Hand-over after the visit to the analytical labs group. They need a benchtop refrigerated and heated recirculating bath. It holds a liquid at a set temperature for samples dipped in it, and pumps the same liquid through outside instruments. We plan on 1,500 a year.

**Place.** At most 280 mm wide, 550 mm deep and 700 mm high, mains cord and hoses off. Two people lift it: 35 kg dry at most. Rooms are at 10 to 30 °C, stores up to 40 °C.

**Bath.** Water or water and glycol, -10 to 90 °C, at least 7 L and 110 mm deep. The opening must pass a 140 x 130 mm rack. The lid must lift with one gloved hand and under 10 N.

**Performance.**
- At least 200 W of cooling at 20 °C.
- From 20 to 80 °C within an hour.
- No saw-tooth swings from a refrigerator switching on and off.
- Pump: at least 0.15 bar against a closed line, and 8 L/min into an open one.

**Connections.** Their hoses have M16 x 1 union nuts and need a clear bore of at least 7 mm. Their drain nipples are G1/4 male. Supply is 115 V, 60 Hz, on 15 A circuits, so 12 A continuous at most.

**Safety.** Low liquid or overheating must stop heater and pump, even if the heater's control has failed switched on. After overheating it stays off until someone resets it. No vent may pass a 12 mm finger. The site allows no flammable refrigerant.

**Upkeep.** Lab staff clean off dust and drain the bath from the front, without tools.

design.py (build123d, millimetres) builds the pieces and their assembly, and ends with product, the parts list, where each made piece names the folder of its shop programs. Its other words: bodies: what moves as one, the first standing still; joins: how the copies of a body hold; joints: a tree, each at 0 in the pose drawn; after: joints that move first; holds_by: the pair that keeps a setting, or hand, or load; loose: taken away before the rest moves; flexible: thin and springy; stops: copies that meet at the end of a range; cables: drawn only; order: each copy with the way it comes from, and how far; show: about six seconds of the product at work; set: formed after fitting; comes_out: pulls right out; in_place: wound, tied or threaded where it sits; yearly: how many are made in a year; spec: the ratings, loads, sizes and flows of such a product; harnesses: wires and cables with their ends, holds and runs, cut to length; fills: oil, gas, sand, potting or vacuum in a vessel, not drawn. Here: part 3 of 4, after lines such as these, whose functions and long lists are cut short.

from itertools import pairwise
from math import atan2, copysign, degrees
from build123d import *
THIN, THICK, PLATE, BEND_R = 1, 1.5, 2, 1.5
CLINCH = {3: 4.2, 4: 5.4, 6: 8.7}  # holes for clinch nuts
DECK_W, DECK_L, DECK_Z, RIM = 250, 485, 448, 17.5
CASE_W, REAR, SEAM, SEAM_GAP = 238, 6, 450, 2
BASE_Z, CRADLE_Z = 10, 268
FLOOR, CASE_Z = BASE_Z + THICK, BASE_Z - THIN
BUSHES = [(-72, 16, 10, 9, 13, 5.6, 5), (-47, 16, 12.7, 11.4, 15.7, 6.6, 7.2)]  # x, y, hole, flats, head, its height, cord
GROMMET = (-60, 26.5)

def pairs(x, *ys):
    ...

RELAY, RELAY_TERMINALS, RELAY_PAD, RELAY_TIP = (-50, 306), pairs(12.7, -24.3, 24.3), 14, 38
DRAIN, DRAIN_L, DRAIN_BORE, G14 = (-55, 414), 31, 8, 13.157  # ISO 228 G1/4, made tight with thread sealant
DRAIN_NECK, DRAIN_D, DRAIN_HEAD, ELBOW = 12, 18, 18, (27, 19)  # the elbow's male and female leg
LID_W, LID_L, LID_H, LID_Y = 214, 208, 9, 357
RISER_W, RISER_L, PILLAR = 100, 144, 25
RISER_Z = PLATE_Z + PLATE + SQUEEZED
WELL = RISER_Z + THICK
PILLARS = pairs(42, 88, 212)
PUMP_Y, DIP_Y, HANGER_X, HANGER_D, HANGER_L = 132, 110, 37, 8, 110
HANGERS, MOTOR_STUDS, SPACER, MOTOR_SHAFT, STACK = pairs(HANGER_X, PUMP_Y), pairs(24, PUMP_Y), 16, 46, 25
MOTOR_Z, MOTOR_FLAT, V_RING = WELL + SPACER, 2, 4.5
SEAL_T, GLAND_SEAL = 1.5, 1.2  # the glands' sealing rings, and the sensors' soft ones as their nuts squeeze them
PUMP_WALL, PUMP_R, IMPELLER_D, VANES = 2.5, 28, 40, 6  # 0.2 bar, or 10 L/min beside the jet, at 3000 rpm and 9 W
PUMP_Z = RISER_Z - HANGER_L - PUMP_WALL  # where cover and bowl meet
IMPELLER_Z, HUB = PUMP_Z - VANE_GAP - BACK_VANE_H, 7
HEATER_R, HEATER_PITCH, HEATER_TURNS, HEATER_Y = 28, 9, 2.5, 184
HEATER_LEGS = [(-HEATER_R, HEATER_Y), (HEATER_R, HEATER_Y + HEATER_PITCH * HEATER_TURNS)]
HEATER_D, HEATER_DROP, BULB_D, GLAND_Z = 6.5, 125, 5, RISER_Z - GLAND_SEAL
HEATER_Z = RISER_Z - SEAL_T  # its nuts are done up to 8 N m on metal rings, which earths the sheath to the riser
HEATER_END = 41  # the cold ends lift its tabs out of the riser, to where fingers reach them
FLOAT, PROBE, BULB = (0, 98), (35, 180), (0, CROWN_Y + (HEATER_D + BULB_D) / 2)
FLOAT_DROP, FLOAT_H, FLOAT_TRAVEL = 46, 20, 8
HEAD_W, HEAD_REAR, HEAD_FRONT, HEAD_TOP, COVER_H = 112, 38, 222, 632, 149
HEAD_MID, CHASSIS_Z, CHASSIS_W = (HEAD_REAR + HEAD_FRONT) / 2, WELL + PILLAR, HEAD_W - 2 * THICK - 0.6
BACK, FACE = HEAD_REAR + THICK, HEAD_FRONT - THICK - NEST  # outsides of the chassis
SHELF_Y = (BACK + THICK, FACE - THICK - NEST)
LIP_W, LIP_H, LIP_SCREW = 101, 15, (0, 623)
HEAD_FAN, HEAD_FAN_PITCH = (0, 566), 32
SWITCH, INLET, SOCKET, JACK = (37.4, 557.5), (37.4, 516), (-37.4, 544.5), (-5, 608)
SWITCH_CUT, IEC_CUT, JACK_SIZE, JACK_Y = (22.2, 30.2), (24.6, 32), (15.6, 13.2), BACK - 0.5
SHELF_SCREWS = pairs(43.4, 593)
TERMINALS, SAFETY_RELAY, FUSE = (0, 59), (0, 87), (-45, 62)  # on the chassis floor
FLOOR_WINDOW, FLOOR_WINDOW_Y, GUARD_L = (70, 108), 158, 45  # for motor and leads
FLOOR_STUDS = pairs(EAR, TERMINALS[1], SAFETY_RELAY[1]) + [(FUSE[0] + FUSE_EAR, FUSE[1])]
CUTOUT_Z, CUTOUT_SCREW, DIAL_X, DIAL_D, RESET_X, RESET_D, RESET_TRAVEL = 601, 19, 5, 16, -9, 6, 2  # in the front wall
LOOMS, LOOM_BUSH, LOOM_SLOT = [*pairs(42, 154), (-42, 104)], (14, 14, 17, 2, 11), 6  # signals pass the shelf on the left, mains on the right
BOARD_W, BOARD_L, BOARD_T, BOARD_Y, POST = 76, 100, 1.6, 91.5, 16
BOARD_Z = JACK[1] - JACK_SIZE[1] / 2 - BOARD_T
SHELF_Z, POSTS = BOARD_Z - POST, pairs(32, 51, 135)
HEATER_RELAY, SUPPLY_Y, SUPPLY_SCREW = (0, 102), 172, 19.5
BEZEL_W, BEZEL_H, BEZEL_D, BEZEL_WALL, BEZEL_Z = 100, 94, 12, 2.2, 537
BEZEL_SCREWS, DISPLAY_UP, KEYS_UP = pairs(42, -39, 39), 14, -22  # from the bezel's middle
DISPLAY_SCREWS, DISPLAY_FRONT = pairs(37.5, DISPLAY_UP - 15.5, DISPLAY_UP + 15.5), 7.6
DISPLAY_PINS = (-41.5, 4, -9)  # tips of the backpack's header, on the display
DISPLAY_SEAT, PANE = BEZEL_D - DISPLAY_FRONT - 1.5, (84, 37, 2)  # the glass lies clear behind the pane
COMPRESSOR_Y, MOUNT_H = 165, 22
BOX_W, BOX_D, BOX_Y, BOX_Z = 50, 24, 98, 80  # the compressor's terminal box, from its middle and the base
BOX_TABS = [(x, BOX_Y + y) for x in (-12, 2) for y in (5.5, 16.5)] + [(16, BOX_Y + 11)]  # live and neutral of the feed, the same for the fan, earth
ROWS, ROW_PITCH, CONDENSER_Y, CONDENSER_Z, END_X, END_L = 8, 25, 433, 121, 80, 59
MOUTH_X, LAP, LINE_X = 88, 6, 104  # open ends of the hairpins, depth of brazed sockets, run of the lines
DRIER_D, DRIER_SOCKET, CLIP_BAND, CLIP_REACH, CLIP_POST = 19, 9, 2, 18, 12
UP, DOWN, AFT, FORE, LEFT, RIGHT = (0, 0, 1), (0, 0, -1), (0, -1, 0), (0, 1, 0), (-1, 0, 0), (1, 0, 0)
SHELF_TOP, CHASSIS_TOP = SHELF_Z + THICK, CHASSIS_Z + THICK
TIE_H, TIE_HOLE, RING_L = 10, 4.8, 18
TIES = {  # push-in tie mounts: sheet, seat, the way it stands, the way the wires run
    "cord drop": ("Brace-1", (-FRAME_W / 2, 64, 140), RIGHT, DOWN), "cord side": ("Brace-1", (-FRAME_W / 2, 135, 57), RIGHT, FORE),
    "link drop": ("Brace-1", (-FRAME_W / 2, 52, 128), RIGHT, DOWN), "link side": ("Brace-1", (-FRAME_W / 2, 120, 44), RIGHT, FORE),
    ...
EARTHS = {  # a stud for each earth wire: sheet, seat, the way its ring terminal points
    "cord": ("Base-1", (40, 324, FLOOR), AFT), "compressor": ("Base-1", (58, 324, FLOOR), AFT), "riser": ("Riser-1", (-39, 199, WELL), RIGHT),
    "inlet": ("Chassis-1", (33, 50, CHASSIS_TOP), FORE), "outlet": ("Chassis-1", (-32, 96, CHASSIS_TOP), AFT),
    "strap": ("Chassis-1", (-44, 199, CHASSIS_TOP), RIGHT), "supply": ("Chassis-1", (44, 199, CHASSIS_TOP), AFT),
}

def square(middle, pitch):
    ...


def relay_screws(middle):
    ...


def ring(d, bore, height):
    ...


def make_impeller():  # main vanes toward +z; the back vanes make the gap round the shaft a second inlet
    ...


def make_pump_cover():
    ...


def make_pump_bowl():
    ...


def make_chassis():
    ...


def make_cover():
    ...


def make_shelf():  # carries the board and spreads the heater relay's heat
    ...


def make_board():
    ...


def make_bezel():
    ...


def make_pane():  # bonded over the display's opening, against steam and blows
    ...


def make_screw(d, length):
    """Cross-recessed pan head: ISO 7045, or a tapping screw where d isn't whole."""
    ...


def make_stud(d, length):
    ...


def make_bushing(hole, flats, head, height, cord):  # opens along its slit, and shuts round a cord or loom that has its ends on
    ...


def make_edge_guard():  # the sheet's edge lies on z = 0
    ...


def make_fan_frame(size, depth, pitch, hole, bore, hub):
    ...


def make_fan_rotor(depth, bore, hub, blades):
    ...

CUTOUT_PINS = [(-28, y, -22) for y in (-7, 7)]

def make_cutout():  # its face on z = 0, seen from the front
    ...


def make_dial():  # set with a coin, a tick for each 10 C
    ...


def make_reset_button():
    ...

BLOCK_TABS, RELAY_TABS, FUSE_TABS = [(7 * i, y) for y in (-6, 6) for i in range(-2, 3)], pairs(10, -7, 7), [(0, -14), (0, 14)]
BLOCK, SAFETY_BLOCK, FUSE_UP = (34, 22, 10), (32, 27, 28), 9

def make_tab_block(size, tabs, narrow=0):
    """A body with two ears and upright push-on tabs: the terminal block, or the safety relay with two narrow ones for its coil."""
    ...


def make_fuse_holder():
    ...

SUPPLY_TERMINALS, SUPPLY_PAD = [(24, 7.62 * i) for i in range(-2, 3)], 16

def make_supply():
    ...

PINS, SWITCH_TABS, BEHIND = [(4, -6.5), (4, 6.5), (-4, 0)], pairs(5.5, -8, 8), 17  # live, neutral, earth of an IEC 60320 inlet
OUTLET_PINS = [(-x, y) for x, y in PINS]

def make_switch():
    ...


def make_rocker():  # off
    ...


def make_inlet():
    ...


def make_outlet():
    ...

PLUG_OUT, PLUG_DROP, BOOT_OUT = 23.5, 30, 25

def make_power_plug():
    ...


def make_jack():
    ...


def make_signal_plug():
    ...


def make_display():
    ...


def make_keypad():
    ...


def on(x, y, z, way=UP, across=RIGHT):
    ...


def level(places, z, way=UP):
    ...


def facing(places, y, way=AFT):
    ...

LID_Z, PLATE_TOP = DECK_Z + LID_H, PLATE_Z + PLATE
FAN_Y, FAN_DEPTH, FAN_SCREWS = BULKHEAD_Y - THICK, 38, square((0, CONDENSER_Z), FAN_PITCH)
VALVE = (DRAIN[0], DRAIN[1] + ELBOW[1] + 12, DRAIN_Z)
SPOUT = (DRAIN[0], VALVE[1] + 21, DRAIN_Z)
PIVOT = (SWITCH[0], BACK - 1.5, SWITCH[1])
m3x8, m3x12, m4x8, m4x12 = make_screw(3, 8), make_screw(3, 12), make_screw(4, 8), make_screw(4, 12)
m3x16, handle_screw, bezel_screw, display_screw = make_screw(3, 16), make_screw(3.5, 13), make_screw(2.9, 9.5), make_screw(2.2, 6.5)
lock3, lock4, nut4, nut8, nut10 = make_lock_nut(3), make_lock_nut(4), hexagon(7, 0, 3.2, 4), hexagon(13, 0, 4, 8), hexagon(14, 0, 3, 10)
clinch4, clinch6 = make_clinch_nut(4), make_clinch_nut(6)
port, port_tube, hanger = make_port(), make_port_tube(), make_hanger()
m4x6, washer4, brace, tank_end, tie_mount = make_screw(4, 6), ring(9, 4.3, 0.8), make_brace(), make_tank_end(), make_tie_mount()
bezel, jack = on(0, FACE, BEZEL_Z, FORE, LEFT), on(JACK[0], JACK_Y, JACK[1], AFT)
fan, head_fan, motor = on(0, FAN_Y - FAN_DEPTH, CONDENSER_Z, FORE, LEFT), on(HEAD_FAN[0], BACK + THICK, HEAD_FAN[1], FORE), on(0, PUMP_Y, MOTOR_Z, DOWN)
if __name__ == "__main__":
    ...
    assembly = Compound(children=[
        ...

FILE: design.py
        Pos(0, PUMP_Y, IMPELLER_Z) * Rot(0, 0, 135) * Rot(180, 0, 0) * make_impeller(),  # Impeller-1
        on(0, PUMP_Y, IMPELLER_Z - HUB, DOWN) * ring(9, 3.2, 0.8),  # Impeller washer-1
        on(0, PUMP_Y, IMPELLER_Z - HUB - 0.8, DOWN) * m3x8,  # Impeller screw-1
        *[p * hanger for p in level(HANGERS, RISER_Z - HANGER_L)],  # Hanger
        *[p * m4x8 for p in level(HANGERS, WELL)],  # Hanger screw
        Pos(0, PUMP_Y, PUMP_Z) * make_pump_cover(),  # Pump cover-1
        Pos(0, PUMP_Y, PUMP_Z) * make_pump_bowl(),  # Pump bowl-1
        *[p * washer4 for p in level(HANGERS, PUMP_Z - PUMP_WALL, DOWN)],  # Pump washer
        *[p * m4x12 for p in level(HANGERS, PUMP_Z - PUMP_WALL - 0.8, DOWN)],  # Pump screw
        Pos(0, HEAD_MID, CHASSIS_Z) * make_chassis(),  # Chassis-1
        *[p * m3x8 for p in level(PILLARS, CHASSIS_Z + THICK)],  # Chassis screw
        on(-8, FLOOR_WINDOW_Y - FLOOR_WINDOW[1] / 2, CHASSIS_Z + THICK / 2, FORE) * make_edge_guard(),  # Edge guard-1
        on(FLOOR_WINDOW[0] / 2, PROBE[1], CHASSIS_Z + THICK / 2, LEFT, FORE) * make_edge_guard(),  # Edge guard-2
        head_fan * make_fan_frame(40, 10, HEAD_FAN_PITCH, 3.5, 37.4, 21),  # Head fan-1
        head_fan * make_fan_rotor(10, 37.4, 21, 7),  # Head fan rotor-1
        *[p * m3x16 for p in facing(square(HEAD_FAN, HEAD_FAN_PITCH), BACK)],  # Head fan screw
        *[p * lock3 for p in facing(square(HEAD_FAN, HEAD_FAN_PITCH), BACK + THICK + 10, FORE)],  # Head fan nut
        on(SWITCH[0], BACK, SWITCH[1], AFT) * make_switch(),  # Mains switch-1
        on(*PIVOT, AFT) * make_rocker(),  # Rocker-1
        on(INLET[0], BACK, INLET[1], AFT) * make_inlet(),  # Mains inlet-1
        on(SOCKET[0], BACK, SOCKET[1], AFT) * make_outlet(),  # Outlet-1
        on(SOCKET[0], BACK, SOCKET[1], AFT) * make_power_plug(),  # Power plug-1
        *[p * make_stud(3, 10) for p in level(FLOOR_STUDS, CHASSIS_Z)],  # Floor stud
        Pos(*TERMINALS, CHASSIS_TOP) * make_tab_block(BLOCK, BLOCK_TABS),  # Terminal block-1
        Pos(*SAFETY_RELAY, CHASSIS_TOP) * make_tab_block(SAFETY_BLOCK, RELAY_TABS, 2),  # Safety relay-1
        Pos(*FUSE, CHASSIS_TOP) * make_fuse_holder(),  # Fuse holder-1
        on(*FUSE, CHASSIS_TOP + FUSE_UP, FORE) * Cylinder(2.6, 20),  # Fuse-1
        *[p * lock3 for p in level(FLOOR_STUDS, CHASSIS_TOP + 2)],  # Floor nut
        on(0, FACE - THICK, CUTOUT_Z, FORE, LEFT) * make_cutout(),  # Cut-out-1
        on(DIAL_X, FACE - THICK, CUTOUT_Z, FORE, LEFT) * make_dial(),  # Cut-out dial-1
        on(RESET_X, FACE - THICK, CUTOUT_Z, FORE) * make_reset_button(),  # Reset button-1
        *[p * m4x6 for p in facing(pairs(CUTOUT_SCREW, CUTOUT_Z), FACE, FORE)],  # Cut-out screw
        Pos(0, sum(SHELF_Y) / 2, SHELF_Z) * make_shelf(),  # Shelf-1
        *[on(x, y, SHELF_TOP, UP, (x, 0, 0)) * make_bushing(*LOOM_BUSH) for x, y in LOOMS],  # Loom bushing
        *[p * clinch4 for p in facing(SHELF_SCREWS, SHELF_Y[0] + THICK, FORE) + facing(SHELF_SCREWS, SHELF_Y[1] - THICK) + level(relay_screws(HEATER_RELAY), SHELF_TOP)],  # Shelf nut
        *[p * m4x8 for p in facing(SHELF_SCREWS, BACK) + facing(SHELF_SCREWS, FACE, FORE)],  # Shelf screw
        *[p * ring(CLINCH[3], 3, POST) for p in level(POSTS, SHELF_Z)],  # Standoff
        on(0, SUPPLY_Y, SHELF_Z, DOWN) * make_supply(),  # Power supply-1
        *[p * make_screw(3, 5) for p in level(pairs(SUPPLY_SCREW, SUPPLY_Y), SHELF_TOP + 0.5)],  # Supply screw
        *[p * ring(7, 3.2, 0.5) for p in level(pairs(SUPPLY_SCREW, SUPPLY_Y), SHELF_TOP)],  # Supply washer
        Pos(0, BOARD_Y, BOARD_Z) * make_board(),  # Controller board-1
        *[p * m3x8 for p in level(POSTS, BOARD_Z + BOARD_T)],  # Board screw
        jack * make_jack(),  # Jack-1
        jack * make_signal_plug(),  # Signal plug-1
        bezel * make_bezel(),  # Bezel-1
        *[bezel * p * bezel_screw for p in level(BEZEL_SCREWS, -THICK, DOWN)],  # Bezel screw
        bezel * Pos(0, DISPLAY_UP, DISPLAY_SEAT) * make_display(),  # Display-1
        *[bezel * p * display_screw for p in level(DISPLAY_SCREWS, DISPLAY_SEAT - 1.6, DOWN)],  # Display screw
        bezel * Pos(0, KEYS_UP, BEZEL_D) * make_keypad(),  # Keypad-1
        bezel * Pos(0, DISPLAY_UP, BEZEL_D) * make_pane(),  # Pane-1
        Pos(0, HEAD_MID, HEAD_TOP) * make_cover(),  # Cover-1
        *[p * clinch4 for p in facing([LIP_SCREW], BACK + THICK, FORE) + facing([LIP_SCREW], FACE - THICK)],  # Cover nut
        *[p * ring(12, 4.3, 1) for p in facing([LIP_SCREW], HEAD_REAR) + facing([LIP_SCREW], HEAD_FRONT, FORE)],  # Cover washer
        *[p * m4x8 for p in facing([LIP_SCREW], HEAD_REAR - 1) + facing([LIP_SCREW], HEAD_FRONT + 1, FORE)],  # Cover screw
    ])


# ---------------------------------------------------------------- product

STAINLESS, HARD_STAINLESS, ZINC_SHEET, PAINT = "stainless steel 304", "stainless steel 17-4PH", "galvanised steel DX51D", "#e0e5ee paint"


def made(material, finish, *names):
    return {name: {"folder": name.lower().replace(" ", "_"), "material": material, "finish": finish} for name in names}


def standard(size, *names, grade=None):
    return {name: {"bought": size, **({"material": grade, "finish": "stainless steel"} if grade else {})} for name in names}


def bought(name, material, finish, grams, *threads):
    return {"bought": name, "material": material, "finish": finish, "grams": grams, **({"threads": list(threads)} if threads else {})}


def thread(male, d, pitch, z0, z1, x=0, y=0):
    return {"male": male, "d": d, "pitch": pitch, "from": [x, y, z0], "to": [x, y, z1]}


def copies(name, last, first=1):
    return [f"{name}-{i}" for i in range(first, last + 1)]


def riveted(name, stacks):
    return [[f"{name}-{i}", sheet, "stake"] for i, stack in enumerate(stacks, 1) for sheet in stack]


def put(what, way=None, travel=20):
    return {"put": what if isinstance(what, list) else [what], **({"from": way, "travel": travel} if way else {})}


def slip(what, *path):
    return {**put(what), "path": path}


def tie_mounts(sheet, way):
    return [f"Tie mount-{i}" for i, (copy, _, stands, _) in enumerate(TIES.values(), 1) if (copy, stands) == (sheet, way)]


def earthing(*names, path=((0, 0, 20),)):
    return [slip([f"Earth {piece}-{list(EARTHS).index(name) + 1}" for name in names], *path) for piece in ("terminal", "washer", "nut")]


COMPRESSOR = "hermetic compressor R134a 115 V 60 Hz 180 W, 250 W cooling, with start relay, overload and rubber mounts"
FAN, SMALL_FAN = "axial fan 120 x 38, 115 V 20 W, 185 m3/h, ball bearings", "axial fan 40 x 40 x 10, 5 V, 11 m3/h"
MOTOR = "shaded-pole motor 120 V 40 W, frame 61, stack 25, 9 W at the shaft at 3000 rpm, stainless shaft with a flat, sealed ball bearings, cooling fan and thermal fuse"
BALL_VALVE = "stainless mini ball valve G1/4, male to female, screwed-on lever in a plastic sleeve, PTFE seats, -20 to 150 C"
LIMITER = "capillary safety thermostat, over-temperature cut-out with manual reset, adjustable 30 to 120 C, 16 A 250 V"
BREAKER, FLOAT_SWITCH = "rocker switch with thermal circuit breaker, 2-pole, 15 A 250 V, cut-out 30.2 x 22.2", "reed float switch M8x1, stainless, 0.5 A"
TAPE = "closed-cell foam insulating tape, wound 9 mm thick"
FOOT, RIVET = "rubber foot 25 x 10 on an M6 x 18 stud", "aluminium blind rivet 4 x 6, ISO 15977"


# ---------------------------------------------------------------- wiring

def tabs(place, pins):
    return [(place[0] + x, BACK + BEHIND + 8, place[1] + z) for x, z in pins]


def standing(place, pins, z):
    return [(place[0] + x, place[1] + y, z) for x, y in pins]


def end(copy, by, out, *points, **more):
    """A wire end at each point, numbered from 1."""
    pins = {"pins": {str(i): p for i, p in enumerate(points, 1)}} if points[1:] else {}
    return {"on": copy, "by": by, "at": [sum(c) / len(c) for c in zip(*points)], "out": out, **pins, **more}


def header(ref):
    return {"board": "Controller board-1", "ref": ref, "after": "Board screw-4"}


def earth(name):
    (_, seat, way), i = EARTHS[name], list(EARTHS).index(name) + 1
    return end(f"Earth stud-{i}", "ring M4", way, tuple(Vector(seat) + Vector(way) * RING_L + Vector(UP) * 2.5), drawn=f"Earth terminal-{i}")


def tie(name, bundle, aside=0, **more):
    _, seat, way, along = TIES[name]
    middle = on(*seat, way, along) * Pos(0, aside, TIE_H + bundle / 2)
    return {"tie": f"Tie mount-{list(TIES).index(name) + 1}", "at": tuple(middle.position), "along": along, **more}


def run(*via, **how):
    return {"via": via, **how}


def lead(name, after, a, b, way, wires, holds=(), **how):
    """A harness without branches, wired pin for pin from (net, wire, amps)."""
    return {"name": name, "after": after, "ends": {"a": a, "b": b}, "holds": dict(holds), "runs": [run("a", *way, "b", **how)],
            "wires": [[net, f"a.{i}", f"b.{i}", kind, amps] for i, (net, kind, amps) in enumerate(wires, 1)]}


# Terminals: the tips of tabs (their edges, for flags), the pads under screws
IN_L, IN_N, IN_PE = tabs(INLET, PINS)
OUT_L, OUT_N, OUT_PE = tabs(SOCKET, OUTLET_PINS)
FEED_N, FEED_L = tabs(SWITCH, SWITCH_TABS[:2])
LOAD_N, LOAD_L = [(x, y - 4, z + 3) for x, y, z in tabs(SWITCH, SWITCH_TABS[2:])]
BUS_L, BUS_N = [standing(TERMINALS, row, CHASSIS_TOP + BLOCK[2] + 8) for row in (BLOCK_TABS[:5], BLOCK_TABS[5:])]
COIL_MINUS, SAFE_OUT, COIL_PLUS, SAFE_IN = standing(SAFETY_RELAY, RELAY_TABS, CHASSIS_TOP + SAFETY_BLOCK[2] + 8)
FUSE_IN, FUSE_OUT = standing(FUSE, FUSE_TABS, CHASSIS_TOP + 12)
HEAT_OUT, HEAT_IN, HEAT_PLUS, HEAT_MINUS = standing(HEATER_RELAY, RELAY_TERMINALS, SHELF_Z - RELAY_PAD)
COOL_PLUS, COOL_MINUS, COOL_IN, COOL_OUT = standing(RELAY, [(x, copysign(RELAY_TIP, y)) for x, y in RELAY_TERMINALS], FLOOR + RELAY_PAD + 0.4)
SUPPLY_L, SUPPLY_N, SUPPLY_PE, SUPPLY_MINUS, SUPPLY_PLUS = standing((0, SUPPLY_Y), SUPPLY_TERMINALS, SHELF_Z - SUPPLY_PAD)
BOX_L, BOX_N, BOX_FAN_L, BOX_FAN_N, BOX_PE = standing((0, COMPRESSOR_Y), BOX_TABS, FLOOR + BOX_Z - 8)
MOTOR_TABS = [(x, PUMP_Y + 36, MOTOR_Z + STACK + 21) for x in (-9, 9)]
HEATER_TABS, CUTOUT_TABS = [(*p, HEATER_Z + HEATER_END) for p in HEATER_LEGS], [(-x, FACE - THICK + z - 3, CUTOUT_Z + y) for x, y, z in CUTOUT_PINS]
DISPLAY_PLUG = (-DISPLAY_PINS[0], FACE + DISPLAY_SEAT + DISPLAY_PINS[2], BEZEL_Z + DISPLAY_UP + DISPLAY_PINS[1])
KEYPAD_PLUG, KEY_NETS = (0, 207, 539), ["GND", "KEY1", "KEY2", "KEY3", "KEY4"]
SENSING_TUBE = [(-18, 212, CUTOUT_Z - 14), (-18, 212, 520), (*BULB, WELL + GLAND_SEAL + 14)]

# Every mains wire in the head bears the 15 A of the breaker, and every one in the cabinet the 8 A of the fuse
BROWN, BLUE, BLACK, GREEN = [f"AWG16 PTFE {colour}" for colour in ("brown", "blue", "black", "green-yellow")]
HEATER_A, MOTOR_A, SUPPLY_A, COMPRESSOR_A, FAN_A = 7, 0.6, 0.2, 3.4, 0.3
OUTLET_A = COMPRESSOR_A + FAN_A
FEED = [(net, f"AWG14 PTFE {colour}", HEATER_A + MOTOR_A + SUPPLY_A + OUTLET_A) for net, colour in (("L", "brown"), ("N", "blue"))]
SPADE, FLAG = "spade 6.3", "flag 6.3"
CABINET_OPEN, CHASSIS_IN, SHELF_LOOSE, SHELF_IN = "Earth terminal-1", "Chassis screw-4", "Supply screw-2", "Shelf screw-4"  # the steps at which wires are fitted

HARNESSES = [
    # Cabinet: both links are threaded down through deck and grommet, terminals first, and tied along the open left side
    {"name": "Power link", "after": CABINET_OPEN,
     "ends": {"plug": end("Outlet-1", "C14", DOWN, (SOCKET[0], BACK - PLUG_OUT, SOCKET[1] - PLUG_DROP), drawn="Power plug-1", after="Power plug-1"),
              "strip": {"by": "strip", "at": (-97, 342, 22), "along": FORE}, "earth": earth("cord"),
              "in": end("Compressor relay-1", SPADE, FORE, COOL_IN), "out": end("Compressor relay-1", SPADE, FORE, COOL_OUT), "box": end("Compressor-1", SPADE, DOWN, BOX_L, BOX_N)},
     "holds": {"deck": {"by": "Cord bushing-1", "at": (*BUSHES[1][:2], DECK_Z), "along": DOWN, "after": "Cord bushing-1"},
               "drop": tie("cord drop", 7.2), "side": tie("cord side", 7.2), "base": tie("cord base", 7.2), "front": tie("cord end", 7.2),
               "fork": {"at": (-18, 372, 25), "along": RIGHT}, "loop": tie("compressor", 6)},
     "runs": [["plug", 69, "deck", 323, (-57, GROMMET[1], CRADLE_Z), "drop", 135, (-98, 76, 74), "side", 144, (-99, 212, 51), "base", 56, "front", 14, "strip"],
              ["strip", 60, (-88, 364, 25), (-72, 368, 25), "in"], run("strip", 105, (-90, 371, 29), (-60, 377, 29), "fork", 52, "loop", cover="sleeve"), ["out", 30, "fork"],
              ["loop", 90, (-4, 295, 26), (-12, 275, 45), "box"], ["loop", 100, (6, 295, 17), (24, 280, 15), "earth"]],
     "cables": [{"kind": "3x1.0 mains cord", "d": 7.2, "from": "plug", "to": "strip",
                 "cores": [["L FUSED", "L", "1", "brown", OUTLET_A], ["N", "N", "2", "blue", OUTLET_A], ["PE", "PE", "3", "green-yellow", 0]]}],
     "wires": [["L FUSED", "strip.1", "in.1", "1.0 mm2 brown", OUTLET_A], ["N", "strip.2", "box.2", "1.0 mm2 blue", OUTLET_A], ["PE", "strip.3", "earth.1", "1.0 mm2 green-yellow", 0],
               ["L COOL", "out.1", "box.1", "1.0 mm2 black", OUTLET_A]]},
    {"name": "Signal link", "after": CABINET_OPEN,
     "ends": {"plug": end("Jack-1", "RJ45", AFT, (JACK[0], JACK_Y - BOOT_OUT, JACK[1] + 1), drawn="Signal plug-1", after="Signal plug-1"),
              "strip": {"by": "strip", "at": (-58, 234, 24), "along": RIGHT}, "relay": end("Compressor relay-1", "spade 2.8", AFT, COOL_PLUS, COOL_MINUS)},
     "holds": {"deck": {"by": "Signal bushing-1", "at": (*BUSHES[0][:2], DECK_Z), "along": DOWN, "after": "Signal bushing-1"},
               "drop": tie("link drop", 5), "side": tie("link side", 5), "front": tie("link end", 5)},
     "runs": [["plug", 199, (-19, -6, 591), (-57, -5, 545), (-73, 7, 495), "deck"],
              ["deck", 330, (-64, GROMMET[1], CRADLE_Z), "drop", 136, (-99, 62, 60), "side", 133, (-103, 200, 40), "front", 22, "strip", 28, "relay"]],
     "cables": [{"kind": "8x0.14 white modular cable", "d": 5, "from": "plug", "to": "strip",  # one pair is used, the others are cut back
                 "cores": [["LINK", "1", "1", "white", 0.012], ["COOL_N", "2", "2", "orange", 0.012]]}],
     "wires": [["LINK", "strip.1", "relay.1", "AWG26 white", 0.012], ["COOL_N", "strip.2", "relay.2", "AWG26 orange", 0.012]]},
    lead("Condenser fan lead", CABINET_OPEN, end("Condenser fan-1", "lead", DOWN, (6, FAN_Y - FAN_DEPTH + 2.5, CONDENSER_Z - 60)), end("Compressor-1", SPADE, DOWN, BOX_FAN_L, BOX_FAN_N),
         [55, "loop", 88, (14, 294, 26), (2, 275, 45)], [("L COOL", "AWG18 black", FAN_A), ("N", "AWG18 blue", FAN_A)], {"loop": tie("condenser fan", 5.4)}, cover="sleeve"),
    lead("Compressor earth", CABINET_OPEN, earth("compressor"), end("Compressor-1", SPADE, DOWN, BOX_PE), [100, (46, 280, 26)], [("PE", GREEN, 0)]),

    # Head, before the shelf goes in
    lead("Inlet earth", CHASSIS_IN, end("Mains inlet-1", SPADE, FORE, IN_PE), earth("inlet"), [52, (32, 90, 502)], [("PE", "AWG14 PTFE green-yellow", 0)]),
    lead("Outlet earth", CHASSIS_IN, end("Outlet-1", SPADE, FORE, OUT_PE), earth("outlet"), [75, (-32, 86, 534), (-30, 70, 502)], [("PE", GREEN, 0)]),
    lead("Riser earth", "Earth terminal-6", earth("riser"), earth("strap"), [45, (-11, 201, 476)], [("PE", GREEN, 0)]),
    lead("Inlet to switch", CHASSIS_IN, end("Mains inlet-1", SPADE, FORE, IN_L, IN_N), end("Mains switch-1", SPADE, FORE, FEED_L, FEED_N),
         [62, (41, 97, 533)], [(net + " IN", *rest) for net, *rest in FEED]),
    lead("Switch to block", CHASSIS_IN, end("Mains switch-1", FLAG, UP, LOAD_L, LOAD_N), end("Terminal block-1", SPADE, UP, BUS_L[4], BUS_N[4]), [83, (29, 62, 579), (22, 62, 560)], FEED),
    lead("Block to fuse", CHASSIS_IN, end("Terminal block-1", SPADE, UP, BUS_L[0]), end("Fuse holder-1", SPADE, UP, FUSE_IN), [45, (-26, 51, 525)], [("L", BROWN, OUTLET_A)]),
    lead("Fuse to outlet", CHASSIS_IN, end("Fuse holder-1", SPADE, UP, FUSE_OUT), end("Outlet-1", SPADE, FORE, OUT_L), [45, (-44, 90, 530)], [("L FUSED", BROWN, OUTLET_A)]),
    lead("Block to outlet", CHASSIS_IN, end("Terminal block-1", SPADE, UP, BUS_N[0]), end("Outlet-1", SPADE, FORE, OUT_N), [75, (-22, 76, 548), (-33, 89, 553)], [("N", BLUE, OUTLET_A)]),

    # The screws of heater relay and supply face down, so these are fitted to the loose shelf, and plugged from the open sides once it is in
    {"name": "Mains loom", "after": SHELF_LOOSE,
     "ends": {"block": end("Terminal block-1", SPADE, UP, *BUS_L[2:4], *BUS_N[1:4], after=SHELF_IN), "safety": end("Safety relay-1", SPADE, UP, SAFE_IN, SAFE_OUT, after=SHELF_IN),
              "in": end("Relay-1", "ring M4", AFT, HEAT_IN, row=DOWN), "out": end("Relay-1", "ring M4", AFT, HEAT_OUT, row=DOWN),
              "supply": end("Power supply-1", "fork M3", RIGHT, SUPPLY_L, SUPPLY_N, row=DOWN), "cutout": end("Cut-out-1", FLAG, AFT, *CUTOUT_TABS, after="Cut-out screw-2"),
              "motor": end("Pump motor-1", SPADE, UP, *MOTOR_TABS, after=SHELF_IN), "splice": {"by": "splice", "at": (24, 98, 553), "along": (-1, -2, -0.5)},
              **{f"heater{i}": end("Heater-1", "spade 4.8", UP, tab, after=SHELF_IN) for i, tab in enumerate(HEATER_TABS, 1)}},
     "holds": {"rear": {"at": (12, 70, 546), "along": (-1, -1, 0)}, "shelf": tie("mains", 6.8), "floor": tie("heater", 4.8, after=SHELF_IN)},
     "runs": [["block", 37, "rear", 33, "splice", 35, "shelf", 95, "floor", 98, (34, 170, 535), (12, 170, 549), "motor"], ["splice", 30, "safety"],
              ["rear", 32, (10, 60, 560), "in"], ["rear", 43, (-10, 60, 558), "out"], ["shelf", 53, (47, 148, 564), "supply"], ["shelf", 95, (*LOOMS[1], SHELF_Z), (38, 166, 602), "cutout"],
              ["floor", 115, (35, 182, 510), (0, 191, 522), (-22, 186, 522), "heater1"], ["floor", 72, (38, 184, 508), (31, 201, 521), "heater2"]],
     "wires": [["L", "block.2", "supply.1", BROWN, SUPPLY_A], ["N", "block.5", "supply.2", BLUE, SUPPLY_A],
               # cut-out and safety relay, in series, feed both the pump and the heater's solid state relay
               ["L", "block.1", "cutout.1", BROWN, HEATER_A + MOTOR_A], ["L LIMITED", "cutout.2", "safety.1", BLACK, HEATER_A + MOTOR_A],
               ["L SAFE", "safety.2", "splice.1", BLACK, HEATER_A + MOTOR_A], ["L SAFE", "splice.1", "in.1", BLACK, HEATER_A], ["L SAFE", "splice.1", "motor.1", BLACK, MOTOR_A],
               ["N", "block.3", "motor.2", BLUE, MOTOR_A], ["L HEAT", "out.1", "heater2.1", BLACK, HEATER_A], ["N", "block.4", "heater1.1", BLUE, HEATER_A]]},
    lead("Supply earth", SHELF_LOOSE, end("Power supply-1", "fork M3", RIGHT, SUPPLY_PE, row=DOWN), earth("supply"), [92, (48, 173, 558), (50, 173, 502)], [("PE", GREEN, 0)], dressed=True),
    {"name": "Relay loom", "after": SHELF_LOOSE,
     "ends": {"J4": header("J4"), "J10": header("J10"), "relay": end("Relay-1", "fork M3", FORE, HEAT_PLUS, HEAT_MINUS, row=DOWN),
              "coil": end("Safety relay-1", "spade 4.8", UP, COIL_PLUS, COIL_MINUS, after=SHELF_IN)},
     "holds": {"over": {"at": (2, 100, 620), "along": LEFT}, "under": {"at": (-41, 103, 574), "along": DOWN}, "shelf": tie("relays", 2.8, 1.5)},
     "runs": [["J4", 35, "over"], ["J10", 38, "over"], run("over", 79, (-35, 102, 617), (-42, 102, 598), "under", 58, (-24, 96, 553), "coil", cover="sleeve", dressed=True),
              ["under", 28, "shelf", 55, (-30, 139, 566), (-12, 141, 562), "relay"]],
     "wires": [["LEVEL", "J4.1", "relay.1", "AWG24 orange", 0.012], ["HEAT_N", "J4.2", "relay.2", "AWG24 grey", 0.012],
               ["LEVEL", "J10.1", "coil.1", "AWG24 orange", 0.2], ["RUN_N", "J10.2", "coil.2", "AWG24 violet", 0.2]]},

    {"name": "Panel loom", "after": SHELF_LOOSE,
     "ends": {"J1": header("J1"), "J6": header("J6"), "J7": header("J7"), "supply": end("Power supply-1", "fork M3", RIGHT, SUPPLY_PLUS, SUPPLY_MINUS, row=DOWN),
              "display": end("Display-1", "KK 4", RIGHT, DISPLAY_PLUG, row=DOWN, after=SHELF_IN),
              "keys": {"by": "Dupont 5", "at": KEYPAD_PLUG, "out": UP, "row": RIGHT, "mates": "Keypad tail.b", "after": SHELF_IN}},
     "holds": {"over": {"at": (-30, 154, 614), "along": (2, -0.5, 1)}, "left": tie("panel left", 4.3), "middle": {"at": (-14, 204, 571), "along": LEFT}, "right": tie("panel right", 3.4)},
     "runs": [["J1", 28, "over"], ["J6", 41, "over"], ["J7", 60, "over"], ["over", 72, (-40, 156, SHELF_Z), "left", 45, (-37, 201, 571), "middle", 48, "right", 37, (46, 194, 569), "supply"],
              ["middle", 26, "keys"], ["right", 34, (50, 207, 562), "display"]],
     "wires": [["+5V", "supply.1", "J1.1", "AWG22 red", 0.6], ["GND", "supply.2", "J1.2", "AWG22 black", 0.6],
               *[[net, f"J6.{i}", f"display.{i}", f"AWG26 PTFE {colour}", amps] for i, (net, colour, amps) in
                 enumerate([("GND", "black", 0.03), ("+5V", "red", 0.03), ("SDA5", "white", 0.001), ("SCL5", "yellow", 0.001)], 1)],
               *[[net, f"J7.{i}", f"keys.{i}", "AWG26 grey", 0.001] for i, net in enumerate(KEY_NETS, 1)]]},

    # The units' own leads
    lead("Keypad tail", "Keypad-1", end("Keypad-1", "lead", AFT, (0, FACE + BEZEL_D, BEZEL_Z + KEYS_UP), row=RIGHT, pitch=2.54),
         {"by": "Dupont 5", "at": KEYPAD_PLUG, "out": DOWN, "row": RIGHT, "mates": "Panel loom.keys", "after": SHELF_IN},
         [32], [(net, "AWG28 grey", 0.001) for net in KEY_NETS], cover="bonded"),
    lead("Probe lead", SHELF_IN, end("Probe-1", "lead", UP, (*PROBE, WELL + GLAND_SEAL + 14)), header("J2"),
         [102, (28, 187, 480), (0, 191, 478), (-20, 191, 488), (-38, 191, 497), "floor", 122, (-44, 155, 525), (-44, 151, SHELF_Z), "shelf", 55, (-42, 121, 610), (-33, 121, 622)],
         [("FORCE", "AWG26 PTFE red", 0.004), ("RTD_P", "AWG26 PTFE red", 0.001), ("RTD_N", "AWG26 PTFE white", 0.004)],
         {"floor": tie("probe", 2.4), "shelf": tie("probe plug", 2.4)}, cover="white sleeve"),
    lead("Float lead", SHELF_IN, end("Float switch-1", "lead", UP, (*FLOAT, GLAND_Z + 9)), header("J3"),
         [75, (-6, 107, 483), (-22, 106, 496), "floor", 100, (-46, 140, 520), (-46, 142, 555), "shelf", 137, (-44, 107, SHELF_Z), (-38, 111, 617), (10, 119, 621)],
         [("+5V", "AWG24 PTFE yellow", 0.22), ("LEVEL", "AWG24 PTFE yellow", 0.22)], {"floor": tie("float", 2.6), "shelf": tie("relays", 2.6, -1.5)}, cover="sleeve"),
    lead("Head fan lead", SHELF_IN, end("Head fan-1", "lead", UP, (10, BACK + THICK + 2.5, HEAD_FAN[1] + 20)), header("J5"), [55, (22, 56, 592), (38, 60, 593), "shelf", 58, (45, 82, 608), (36, 70, 620)],
         [("+5V", "AWG26 red", 0.12), ("FAN_N", "AWG26 black", 0.12)], {"shelf": tie("head fan", 2)}, cover="twisted"),
]

product = {
    "name": "Refrigerated and heated circulating bath",
    "yearly": 1500,
    "pieces": {
        **made(ZINC_SHEET, "zinc steel", "Base", "Rear support", "Bulkhead", "Brace", "Cradle", "End plate", "Baffle", "Relay hood"),
        **made("steel DC01", PAINT, "Wrapper", "Wrapper side", "Front panel", "Cover"),
        **made(STAINLESS, "stainless steel", "Deck", "Tank shell", "Tank end", "Drain socket", "Coil comb", "Evaporator",
               "Lid", "Lid liner", "Bridge", "Head plate", "Riser", "Chassis", "Port", "Port tube", "Hanger", "Pump shaft"),
        **made("copper", "copper", "Hairpin", "Return bend", "Discharge line", "Liquid line", "Suction line", "Capillary", "Reducer"),
        **made("aluminium 3003-H14", "aluminium", "Fin pack"),
        **made("aluminium 5052-H32", "aluminium", "Shelf"),
        **made("silicone", "black rubber", "Slinger"),
        **made("foam", "black rubber", "Hatch gasket", "Riser gasket"),  # closed-cell silicone sponge for 200 C
        **made("PPS-GF40", "black plastic", "Impeller", "Pump cover", "Pump bowl"),
        **made("PBT-GF30", "#cfc6c4 plastic", "Handle"),
        **made("PC-ABS V0", "dark grey plastic", "Bezel"),
        **made("PC V0", "clear", "Pane"),
        **made("cast polyurethane", "#e6d9a8 plastic", "Jacket"),  # a foam of 40 kg/m3 that weighs 0.25 kg, not the solid resin
        **made("FR4", "green", "Controller board"),
        # set screw, mount bolts, heater nuts and the screws of impeller, pump and hangers go in with threadlocker, which has no join here
        **standard("ISO7045 M4x6", "Hood screw", "Lap screw", "Cut-out screw", grade=STAINLESS),
        **standard("ISO7045 M4x8", "Panel screw", "Hanger screw", "Shelf screw", "Cover screw", "Relay screw", "Brace screw", "Clip screw", grade=STAINLESS),
        **standard("ISO7045 M4x12", "Pump screw", grade=STAINLESS),
        **standard("ISO7045 M3x5", "Supply screw", grade=STAINLESS),
        **standard("ISO7045 M3x8", "Bridge screw", "Plate screw", "Impeller screw", "Chassis screw", "Board screw", grade=STAINLESS),
        **standard("ISO7045 M3x12", "Riser screw", grade=STAINLESS),
        **standard("ISO7045 M3x16", "Head fan screw", grade=STAINLESS),
        **standard("TAPPING 3.5x13", "Handle screw", grade=STAINLESS),
        **standard("TAPPING 2.9x9.5", "Bezel screw"),
        **standard("TAPPING 2.2x6.5", "Display screw"),
        **standard("ISO4026 M3x3", "Set screw", grade=STAINLESS),
        **standard("ISO4017 M6x30", "Mount bolt"),
        **standard("ISO10511 M3", "Head fan nut", "Floor nut", grade=STAINLESS),
        **standard("ISO10511 M4", "Fan nut", "Motor nut", "Cradle nut", grade=STAINLESS),
        **standard("ISO4032 M4", "Earth nut", grade=STAINLESS),
        **standard("ISO4035 M8x1", "Sensor nut", grade=STAINLESS),
        **standard("ISO7089 M3", "Supply washer", grade=STAINLESS),
        **standard("ISO7089 M4", "Cradle washer", "Pump washer", grade=STAINLESS),
        **standard("STANDOFF M3x4", "Bridge standoff", grade=HARD_STAINLESS),  # harder than the 304 that they are pressed into
        **standard("STUD M3x10", "Floor stud", grade=HARD_STAINLESS),
        **standard("CLINCH M4", "Cover nut", grade=HARD_STAINLESS),
        **standard("STUD M4x10", "Earth stud", grade=HARD_STAINLESS),
        **standard("STUD M4x12", "Tank stud", grade=HARD_STAINLESS),
        **standard("STUD M4x12", "Cradle stud"),
        **standard("STUD M4x16", "Fan stud"),
        **standard("STANDOFF M4x12", "Clip post"),
        **standard("CLINCH M4", "Base nut", "Panel nut", "Shelf nut", "Brace nut", "Lap nut"),
        **standard("CLINCH M6", "Clinch nut M6"),
        **standard("STANDOFF M3x16", "Standoff"),
        **{name: {**bought(RIVET, "aluminium", "aluminium", 0.6), "set": True} for name in ("Base rivet", "Rivet")},
        "Mount washer": bought("large washer ISO7093 M6, 18 x 1.6", "zinc steel", "zinc steel", 2.8),
        "Cover washer": bought("large washer ISO7093 M4, 12 x 1", STAINLESS, "stainless steel", 0.8),
        "Impeller washer": bought("large washer ISO7093 M3, 9 x 0.8", STAINLESS, "stainless steel", 0.4),
        "Earth washer": bought("spring lock washer M4, DIN 127 B, 4.1 x 7.6 x 0.9", "stainless spring steel 301", "stainless steel", 0.2),
        "Earth terminal": bought("ring terminal M4 for 1 to 2.5 mm2 wire, DIN 46237", "copper, tinned", "tin", 0.8),
        "Heater nut": bought("thin panel nut M10x1, hexagon 14, 3 thick, brass", "brass", "nickel", 2.3, thread(False, 10, 1, 0, 3)),
        "Pillar": bought("brass hexagon standoff M3 x 25, tapped at both ends", "brass", "brass", 4.8, thread(False, 3, 0.5, 0, 8), thread(False, 3, 0.5, PILLAR, PILLAR - 8)),
        "Motor spacer": bought("round spacer M4 x 16, bore 4.3, outside 8, aluminium", "aluminium", "aluminium", 1.5),
        "Gasket stop": bought("stainless spacer 5 x 3.2 x 2", STAINLESS, "stainless steel", 0.2),
        "Bridge spacer": bought("self-clinching standoff 3.6 clear x 4", HARD_STAINLESS, "stainless steel", 0.4),
        "Deck nut": bought("self-clinching blind nut M3, closed end", HARD_STAINLESS, "stainless steel", 1.2, thread(False, 3, 0.5, -0.9, 4.5)),
        "Ball stud": bought("self-clinching ball stud 6.2 x 10 for a 4 mm hole", "zinc steel", "zinc steel", 1.7),
        "Catch grommet": {**bought("rubber grommet for an 8 mm hole, 8 x 5, 1 mm panel", "rubber", "black rubber", 0.4), "flexible": True},
        "Leg grommet": {**bought("silicone grommet for a 12 mm hole, 12 x 8, 1 mm panel", "silicone", "black rubber", 0.8), "flexible": True},
        "Foam strip": bought("self-adhesive soft foam strip 12 x 9, 340 long", "foam", "black rubber", 1.5),
        "Tie mount": bought("push-in stand-off mount for ties to 3.6, 10 high, for a 4.8 mm hole in 1.5 mm sheet, heat-stabilised", "pa66", "white plastic", 0.5),
        "Edge guard": bought("self-adhesive silicone edge channel for 1.5 mm sheet, 45 long", "silicone", "black rubber", 0.5),
        "Loom bushing": bought("split snap bushing for a 14 mm hole, bore 11", "pa6", "black plastic", 0.6),
        "Heater seal": bought("flat sealing ring 10 x 14 x 1.5, DIN 7603 A, soft copper, nickel-plated", "copper", "nickel", 1),
        "Sensor seal": bought("flat sealing ring 8 x 12 x 1.5, silicone 70 Shore A", "silicone", "red rubber", 0.1),
        "V-ring": bought("V-ring shaft seal VS-5, fitted width 4.5, FKM", "rubber FKM", "black rubber", 0.2),
        "Bulb tie": bought("stainless tie wire 0.8", "stainless steel 316", "stainless steel", 0.2),
        "Plate washer": bought("small washer ISO7092 M3, 6 x 0.5", STAINLESS, "stainless steel", 0.1),
        "Mount sleeve": bought("steel spacer sleeve 9 x 6.6 x 22", "zinc steel", "zinc steel", 5),
        "Foot": bought(FOOT, "rubber", "black rubber", 4),
        "Foot stud": bought(FOOT, "zinc steel", "zinc steel", 10, thread(True, 6, 1, 0, 18)),
        "Grommet": {**bought("rubber grommet for an 18 mm hole, 18 x 14, 1 mm panel", "rubber", "black rubber", 1.4), "flexible": True},
        "Signal bushing": bought("split, hinged strain relief bushing for a 5 mm cord", "pa6", "black plastic", 1),
        "Cord bushing": bought("split, hinged strain relief bushing for a 7.2 mm cord", "pa6", "black plastic", 1.6),
        "Compressor": bought(COMPRESSOR, "mild steel S235", "black paint", 7000),
        "Compressor stubs": bought(COMPRESSOR, "copper", "copper", 15),
        "Terminal cover": bought(COMPRESSOR, "pa66", "black plastic", 11),
        "Mount": bought(COMPRESSOR, "rubber", "black rubber", 8),
        "Drier": bought("copper filter-drier 19 x 70, molecular sieve, sockets 6 and 2 mm", "copper", "copper", 35),
        "Drier clip": bought("rubber-lined steel P-clip 19 mm, 12 wide, M4", "zinc steel", "zinc steel", 7),
        "Capillary bed": bought("butyl damping mastic", "rubber", "black rubber", 16),
        "Accumulator": bought("spun copper suction accumulator 45 x 115, 120 cm3, with standpipe, sockets 8 and 10 mm", "copper", "copper", 160),
        "Accumulator lagging": bought(TAPE, "foam", "black rubber", 8),
        "Lagging": bought(TAPE, "foam", "black rubber", 13),
        "Inlet lagging": bought(TAPE, "foam", "black rubber", 3),
        "Condenser fan": bought(FAN, "die-cast aluminium", "black paint", 341),
        "Condenser fan rotor": bought(FAN, "steel hub with pa6 blades", "dark grey plastic", 209),
        "Head fan": bought(SMALL_FAN, "pbt, glass-filled", "black plastic", 10),
        "Head fan rotor": bought(SMALL_FAN, "pbt, glass-filled", "black plastic", 7),
        "Pump motor": bought(MOTOR, "electrical steel", "grey steel", 765, *[thread(True, 4, 0.7, 0, 25, x) for x, _ in MOTOR_STUDS]),
        "Pump motor rotor": bought(MOTOR, "stainless steel 303 shaft in a laminated rotor", "steel", 138),
        "Heater": bought("coiled tubular immersion heater 115 V 800 W, glands M10x1", "stainless steel 316", "stainless steel", 150,
                         *[thread(True, 10, 1, 0, 7, x, y - HEATER_Y) for x, y in HEATER_LEGS]),
        "Probe": bought("temperature probe Pt100, 3 x 110, M8x1, three-wire cable", "stainless steel 316", "stainless steel", 12, thread(True, 8, 1, 0, -8)),
        "Cut-out": bought(LIMITER, "phenolic plastic", "black plastic", 60, *[thread(False, 4, 0.7, 0, -6, x) for x, _ in pairs(CUTOUT_SCREW, 0)]),
        "Cut-out dial": bought(LIMITER, "pa66", "black plastic", 1.2),
        "Reset button": bought(LIMITER, "pa66", "red plastic", 0.5),
        "Cut-out bulb": bought("the safety thermostat's sensing bulb 5 x 135 with gland M8x1, on its capillary tube", "stainless steel 316", "stainless steel", 20, thread(True, 8, 1, 0, -8)),
        "Float switch": bought(FLOAT_SWITCH, "stainless steel 316", "stainless steel", 20, thread(True, 8, 1, 0, 9)),
        "Float": bought(FLOAT_SWITCH, "stainless steel 316", "stainless steel", 5),
        "Drain valve": bought(BALL_VALVE, "stainless steel 316", "stainless steel", 62,
                              *[{"male": x < 0, "d": G14, "pitch": 1.337, "from": [21 * x, 0, 0], "to": [12 * x, 0, 0]} for x in (-1, 1)]),
        "Drain valve handle": bought(BALL_VALVE, "stainless steel 316", "stainless steel", 12),
        "Drain elbow": bought("stainless street elbow G1/4, male to female", "stainless steel 316", "stainless steel", 55, thread(True, G14, 1.337, ELBOW[0] - 11, ELBOW[0]),
                              {"male": False, "d": G14, "pitch": 1.337, "from": [0, ELBOW[1], 0], "to": [0, ELBOW[1] - 10, 0]}),
        "Drain plug": bought("fluted blanking plug G1/4 with a captive FKM O-ring", "PVDF", "white plastic", 6, thread(True, G14, 1.337, 0, -8)),
        "Safety relay": bought("flange power relay 30 A 250 V, one make contact, coil 5 V 1 W, push-on tabs", "pbt, glass-filled", "black plastic", 33),
        "Terminal block": bought("terminal block, 2 poles of 5 push-on tabs 6.3, 20 A 250 V", "pa66", "white plastic", 18),
        "Fuse holder": bought("chassis fuse holder 5 x 20, 10 A 250 V, push-on tabs", "pa66", "black plastic", 4),
        "Fuse": bought("ceramic fuse 5 x 20, T 8 A 250 V", "ceramic", "white plastic", 1),
        "Relay": bought("panel solid state relay 25 A 240 V, zero crossing, control 3 to 32 V DC", "potted plastic on an aluminium base", "white plastic", 103),
        "Compressor relay": bought("panel solid state relay 25 A 240 V, zero crossing, control 3 to 32 V DC, push-on tabs 6.3 and 2.8", "potted plastic on an aluminium base", "white plastic", 106),
        "Power supply": bought("enclosed power supply 5 V 15 W, 3 A, 62.5 x 51 x 28", "aluminium", "aluminium", 130, *[thread(False, 3, 0.5, 0, 4, x) for x, _ in pairs(SUPPLY_SCREW, 0)]),
        "Mains switch": bought(BREAKER, "pa66", "black plastic", 22),
        "Rocker": bought(BREAKER, "pa66", "black plastic", 4),
        "Mains inlet": bought("IEC appliance inlet C20, 16 A, snap-in, 1.5 mm panel", "pa6", "black plastic", 14),
        "Outlet": bought("IEC appliance outlet, sheet F, 10 A, snap-in, 1.5 mm panel", "pa6", "black plastic", 12),
        "Power plug": bought("angled IEC plug, sheet E, 10 A, moulded on a three-core cord", "PVC", "black plastic", 30),
        "Jack": bought("shielded modular jack 8P8C for a board", "pbt in a tinned brass shield", "nickel", 4),
        "Signal plug": bought("modular plug 8P8C with boot, on a patch cable", "PC", "#e6dccb plastic", 4),
        "Display": bought("LCD module with I2C backpack 1602, 16 x 2, 80 x 36, 5 V", "glass-filled epoxy board", "blue, lit", 38),
        "Keypad": bought("self-adhesive membrane keypad 1 x 4, 69 x 20", "PET", "light grey plastic", 3),
        "Warning label": bought("self-adhesive polyester label 70 x 16, printed with the hot-surface sign and words, for 100 C", "PET", "#f2c200 plastic", 0.3),
    },
    "bodies": {
        "frame": ["Base-1"],
        "pump": ["Pump motor rotor-1", "V-ring-1", "Slinger-1", "Pump shaft-1", "Set screw-1", "Impeller-1", "Impeller washer-1", "Impeller screw-1"],
        "condenser fan": ["Condenser fan rotor-1"], "head fan": ["Head fan rotor-1"], "rocker": ["Rocker-1"], "float": ["Float-1"], "drain": ["Drain valve handle-1"],
        "lid": ["Lid-1", "Lid liner-1", "Handle-1", *copies("Handle screw", 2), "Warning label-2"],
        "front panel": ["Front panel-1", *copies("Ball stud", 4)], "plug": ["Drain plug-1"], "dial": ["Cut-out dial-1"], "reset": ["Reset button-1"],
    },
    "joins": [
        *[[c, "Base-1", "press"] for c in copies("Clinch nut M6", 8) + copies("Base nut", 8) + copies("Brace nut", 4) + copies("Panel nut", 2) + ["Clip post-1"]],
        *[[f"Earth stud-{i}", sheet, "press"] for i, (sheet, *_) in enumerate(EARTHS.values(), 1)], *[[f"Tie mount-{i}", sheet, "snap"] for i, (sheet, *_) in enumerate(TIES.values(), 1)],
        *[[c, "Cradle-1", "press"] for c in copies("Panel nut", 4, 3) + copies("Cradle stud", 4)], ["Panel nut-5", "Rear support-1", "press"],
        *[[c, "Bulkhead-1", "press"] for c in copies("Fan stud", 4)], *[[c, "Wrapper-1", "press"] for c in copies("Lap nut", 3)],
        *[[c, "Front panel-1", "press"] for c in copies("Ball stud", 4)], *[[c, f"Tank end-{1 + i // 2}", "press"] for i, c in enumerate(copies("Tank stud", 4))],
        *[[c, "Deck-1", "press"] for c in copies("Deck nut", 4)], *[[c, "Bridge-1", "press"] for c in copies("Bridge standoff", 4) + copies("Bridge spacer", 4)],
        *[[c, "Shelf-1", "press"] for c in copies("Shelf nut", 6) + copies("Standoff", 4)],
        *[[c, "Chassis-1", "press"] for c in copies("Cover nut", 2) + copies("Floor stud", 5)],
        # blind rivets, swollen by their mandrels
        *riveted("Base rivet", 2 * [("Base-1", "Rear support-1")] + 2 * [("Base-1", "Bulkhead-1")]),
        *riveted("Rivet", 2 * [("Brace-1", "Cradle-1")] + 2 * [("Brace-2", "Cradle-1")] + 2 * [("Bulkhead-1", c) for c in copies("End plate", 2)] + 2 * [("Bulkhead-1", "Baffle-1")]),
        # TIG welds
        *[[c, "Tank shell-1", "weld"] for c in ("Tank end-1", "Tank end-2", "Evaporator-1", "Drain socket-1")], ["Coil comb-1", "Tank end-1", "weld"],
        *[[c, "Deck-1", "weld"] for c in ("Tank shell-1", "Tank end-1", "Tank end-2")],
        *[[f"Port-{i}", c, "weld"] for i in (1, 2) for c in ("Riser-1", f"Port tube-{i}")], *[[c, "Riser-1", "weld"] for c in copies("Port tube", 2)],
        # the foam bonds by itself to what it rises against
        *[["Jacket-1", c, "glue"] for c in ("Tank shell-1", "Drain socket-1", "Deck-1", "Cradle-1")],
        # self-adhesive
        ["Lagging-1", "Suction line-1", "glue"], ["Inlet lagging-1", "Evaporator-1", "glue"], ["Keypad-1", "Bezel-1", "glue"],
        ["Hatch gasket-1", "Deck-1", "glue"], ["Hatch gasket-2", "Bridge-1", "glue"],
        ["Warning label-1", "Deck-1", "glue"], ["Warning label-2", "Lid-1", "glue"],
        ["Accumulator lagging-1", "Accumulator-1", "glue"], ["Pane-1", "Bezel-1", "glue"], *[["Capillary bed-1", c, "glue"] for c in ("Base-1", "Capillary-1")],
        *[[c, "Cradle-1", "glue"] for c in copies("Foam strip", 2)], *[[c, "Chassis-1", "glue"] for c in copies("Edge guard", 2)],
        # the hairpins slide in and are then expanded into fins and end plates; they are drawn expanded
        *[[c, sheet, "crimp"] for c in copies("Hairpin", 4) for sheet in ("Fin pack-1", "End plate-1", "End plate-2")],
        # in the order of the flow; silver-brazed by torch, not soft-soldered
        *[[a, b, "solder"] for a, b in pairwise(["Compressor stubs-1", "Discharge line-1", "Hairpin-4", "Return bend-3", "Hairpin-3", "Return bend-2", "Hairpin-2", "Return bend-1",
                                                 "Hairpin-1", "Liquid line-1", "Drier-1", "Capillary-1", "Reducer-1", "Evaporator-1", "Accumulator-1", "Suction line-1", "Compressor stubs-1"])],
        *[[c, "Chassis-1", "snap"] for c in ("Mains switch-1", "Mains inlet-1", "Outlet-1")],
        *[[c, "Deck-1", "snap"] for c in ("Signal bushing-1", "Cord bushing-1")], *[[c, "Cradle-1", "snap"] for c in ("Grommet-1", *copies("Leg grommet", 2))],
        *[[c, sheet, "snap"] for c, sheet in zip(copies("Catch grommet", 4), 2 * ["Wrapper-1", "Wrapper side-1"])], *[[c, "Shelf-1", "snap"] for c in copies("Loom bushing", 3)],
        ["Fuse-1", "Fuse holder-1", "snap"], ["Drier clip-1", "Drier-1", "clamp"], ["Bulb tie-1", "Heater-1", "tie"],
        ["Signal plug-1", "Jack-1", "snap"], ["Jack-1", "Controller board-1", "solder"], ["Slinger-1", "Pump shaft-1", "press"], ["V-ring-1", "Pump motor rotor-1", "press"],
        ["Power plug-1", "Outlet-1", "press"],  # held by the outlet's spring contacts, and pulled out by hand
    ],
    "joints": [
        {"name": "pump", "type": "hinge", "on": "frame", "moves": "pump", "at": [0, PUMP_Y, MOTOR_Z], "axis": UP},
        {"name": "condenser fan", "type": "hinge", "on": "frame", "moves": "condenser fan", "at": [0, FAN_Y - FAN_DEPTH, CONDENSER_Z], "axis": FORE},
        {"name": "head fan", "type": "hinge", "on": "frame", "moves": "head fan", "at": [HEAD_FAN[0], BACK + THICK, HEAD_FAN[1]], "axis": FORE},
        {"name": "rocker", "type": "hinge", "on": "frame", "moves": "rocker", "at": PIVOT, "axis": LEFT, "range": [0, 16], "holds_by": ["Mains switch-1", "Rocker-1"]},
        {"name": "dial", "type": "hinge", "on": "frame", "moves": "dial", "at": [DIAL_X, FACE, CUTOUT_Z], "axis": AFT, "range": [0, 270], "holds_by": ["Cut-out-1", "Cut-out dial-1"]},
        {"name": "reset", "type": "slide", "on": "frame", "moves": "reset", "at": [RESET_X, FACE, CUTOUT_Z], "axis": AFT, "range": [0, RESET_TRAVEL]},
        {"name": "front panel", "type": "slide", "on": "frame", "moves": "front panel", "at": [0, SEAM, CRADLE_Z], "axis": FORE, "range": [0, 120], "comes_out": True,
         "holds_by": ["Catch grommet-1", "Ball stud-1"]},
        {"name": "plug", "type": "screw", "on": "frame", "moves": "plug", "at": SPOUT, "axis": FORE, "pitch": 1.337, "range": [0, 2520], "comes_out": True, "after": {"front panel": 120}},
        {"name": "drain", "type": "hinge", "on": "frame", "moves": "drain", "at": VALVE, "axis": UP, "range": [0, 90], "after": {"front panel": 120},
         "holds_by": ["Drain valve-1", "Drain valve handle-1"]},
        {"name": "float", "type": "slide", "on": "frame", "moves": "float", "at": [*FLOAT, GLAND_Z - FLOAT_DROP], "axis": UP, "range": [0, FLOAT_TRAVEL], "holds_by": "load"},
        {"name": "lid", "type": "slide", "on": "frame", "moves": "lid", "at": [0, LID_Y, LID_Z], "axis": UP, "range": [0, 90], "loose": True},
    ],
    "stops": [
        *[{"joint": "float", "at": at, "between": ["Float-1", "Float switch-1"]} for at in (0, FLOAT_TRAVEL)],
        *[{"joint": "reset", "at": at, "between": ["Reset button-1", "Cut-out-1"]} for at in (0, RESET_TRAVEL)],
        {"joint": "lid", "at": 0, "between": ["Lid-1", "Deck-1"]}, {"joint": "front panel", "at": 0, "between": ["Front panel-1", "Catch grommet-1"]},
    ],
    "harnesses": HARNESSES,
    "cables": [{"d": 1.5, "finish": "stainless steel", "through": [["frame", point, DOWN] for point in SENSING_TUBE]}],  # the cut-out's capillary tube
    "order": [
        put("Base-1"),
        put(copies("Clinch nut M6", 4) + copies("Base nut", 4), UP), put(copies("Clinch nut M6", 8, 5) + copies("Base nut", 8, 5) + copies("Earth stud", 2) + ["Clip post-1"], DOWN),
        put(copies("Panel nut", 2), AFT, 5), put(copies("Brace nut", 2), RIGHT, 5), put(copies("Brace nut", 4, 3), LEFT, 5), put(copies("Foot", 4) + copies("Foot stud", 4), DOWN),
        put(tie_mounts("Base-1", UP), UP), put(tie_mounts("Base-1", RIGHT), RIGHT),
        {"group": "support", "steps": [put("Rear support-1"), put("Panel nut-5", FORE)]},
        {"group": "bulkhead", "steps": [put("Bulkhead-1"), put(copies("Fan stud", 4), FORE), put(["Condenser fan-1", "Condenser fan rotor-1"], AFT),
                                        slip(copies("Fan nut", 2), (0, -12, 0), (0, 0, -20)), slip(copies("Fan nut", 4, 3), (0, -12, 0), (0, 0, 20))]},
        put("@support", UP), put("@bulkhead", UP), put(copies("Base rivet", 4), DOWN),
        {"group": "condenser", "steps": [put("Fin pack-1"), put("End plate-1", LEFT), put("End plate-2", RIGHT), put(copies("Hairpin", 4), LEFT, 175), put(copies("Return bend", 3), RIGHT)]},
        put("@condenser", UP, 250), put("Baffle-1", UP), put(copies("Rivet", 10, 5), AFT),
        put("Compressor relay-1", UP), put(copies("Relay screw", 2), UP), put("Relay hood-1", UP, 40), put(copies("Hood screw", 2), UP),
        put(["Compressor-1", "Compressor stubs-1", *copies("Mount", 4)], UP, 250),
        put(copies("Mount sleeve", 4), UP, 25), put(copies("Mount washer", 4), UP), put(copies("Mount bolt", 4), UP, 32),
        {"group": "drier", "steps": [put("Drier-1"), put("Drier clip-1", AFT, 45)]},
        put("Liquid line-1", RIGHT, 40), put("@drier", AFT, 8), put("Clip screw-1", UP), slip("Capillary-1", (0, -DRIER_SOCKET - LAP - 2, 0), (60, 0, 0)), put("Reducer-1", UP),
        put("Discharge line-1", RIGHT, 40), put("Suction line-1", LEFT, 20), put("Accumulator-1", UP),
        {"group": "deck", "steps": [put("Deck-1"), put(copies("Deck nut", 4), DOWN)]},
        {"group": "cradle", "steps": [
            put("Cradle-1"), put(copies("Panel nut", 4, 3), AFT), put(copies("Cradle stud", 4), UP), put(["Grommet-1", *copies("Leg grommet", 2)], DOWN, 8),
            put("Brace-1", LEFT), put(copies("Rivet", 2), LEFT), put("Brace-2", RIGHT), put(copies("Rivet", 4, 3), RIGHT)]},
        {"group": "tank rear", "steps": [put("Tank end-1"), put(copies("Tank stud", 2), UP), put("Coil comb-1", FORE)]},
        {"group": "tank front", "steps": [put("Tank end-2"), put(copies("Tank stud", 4, 3), UP)]},
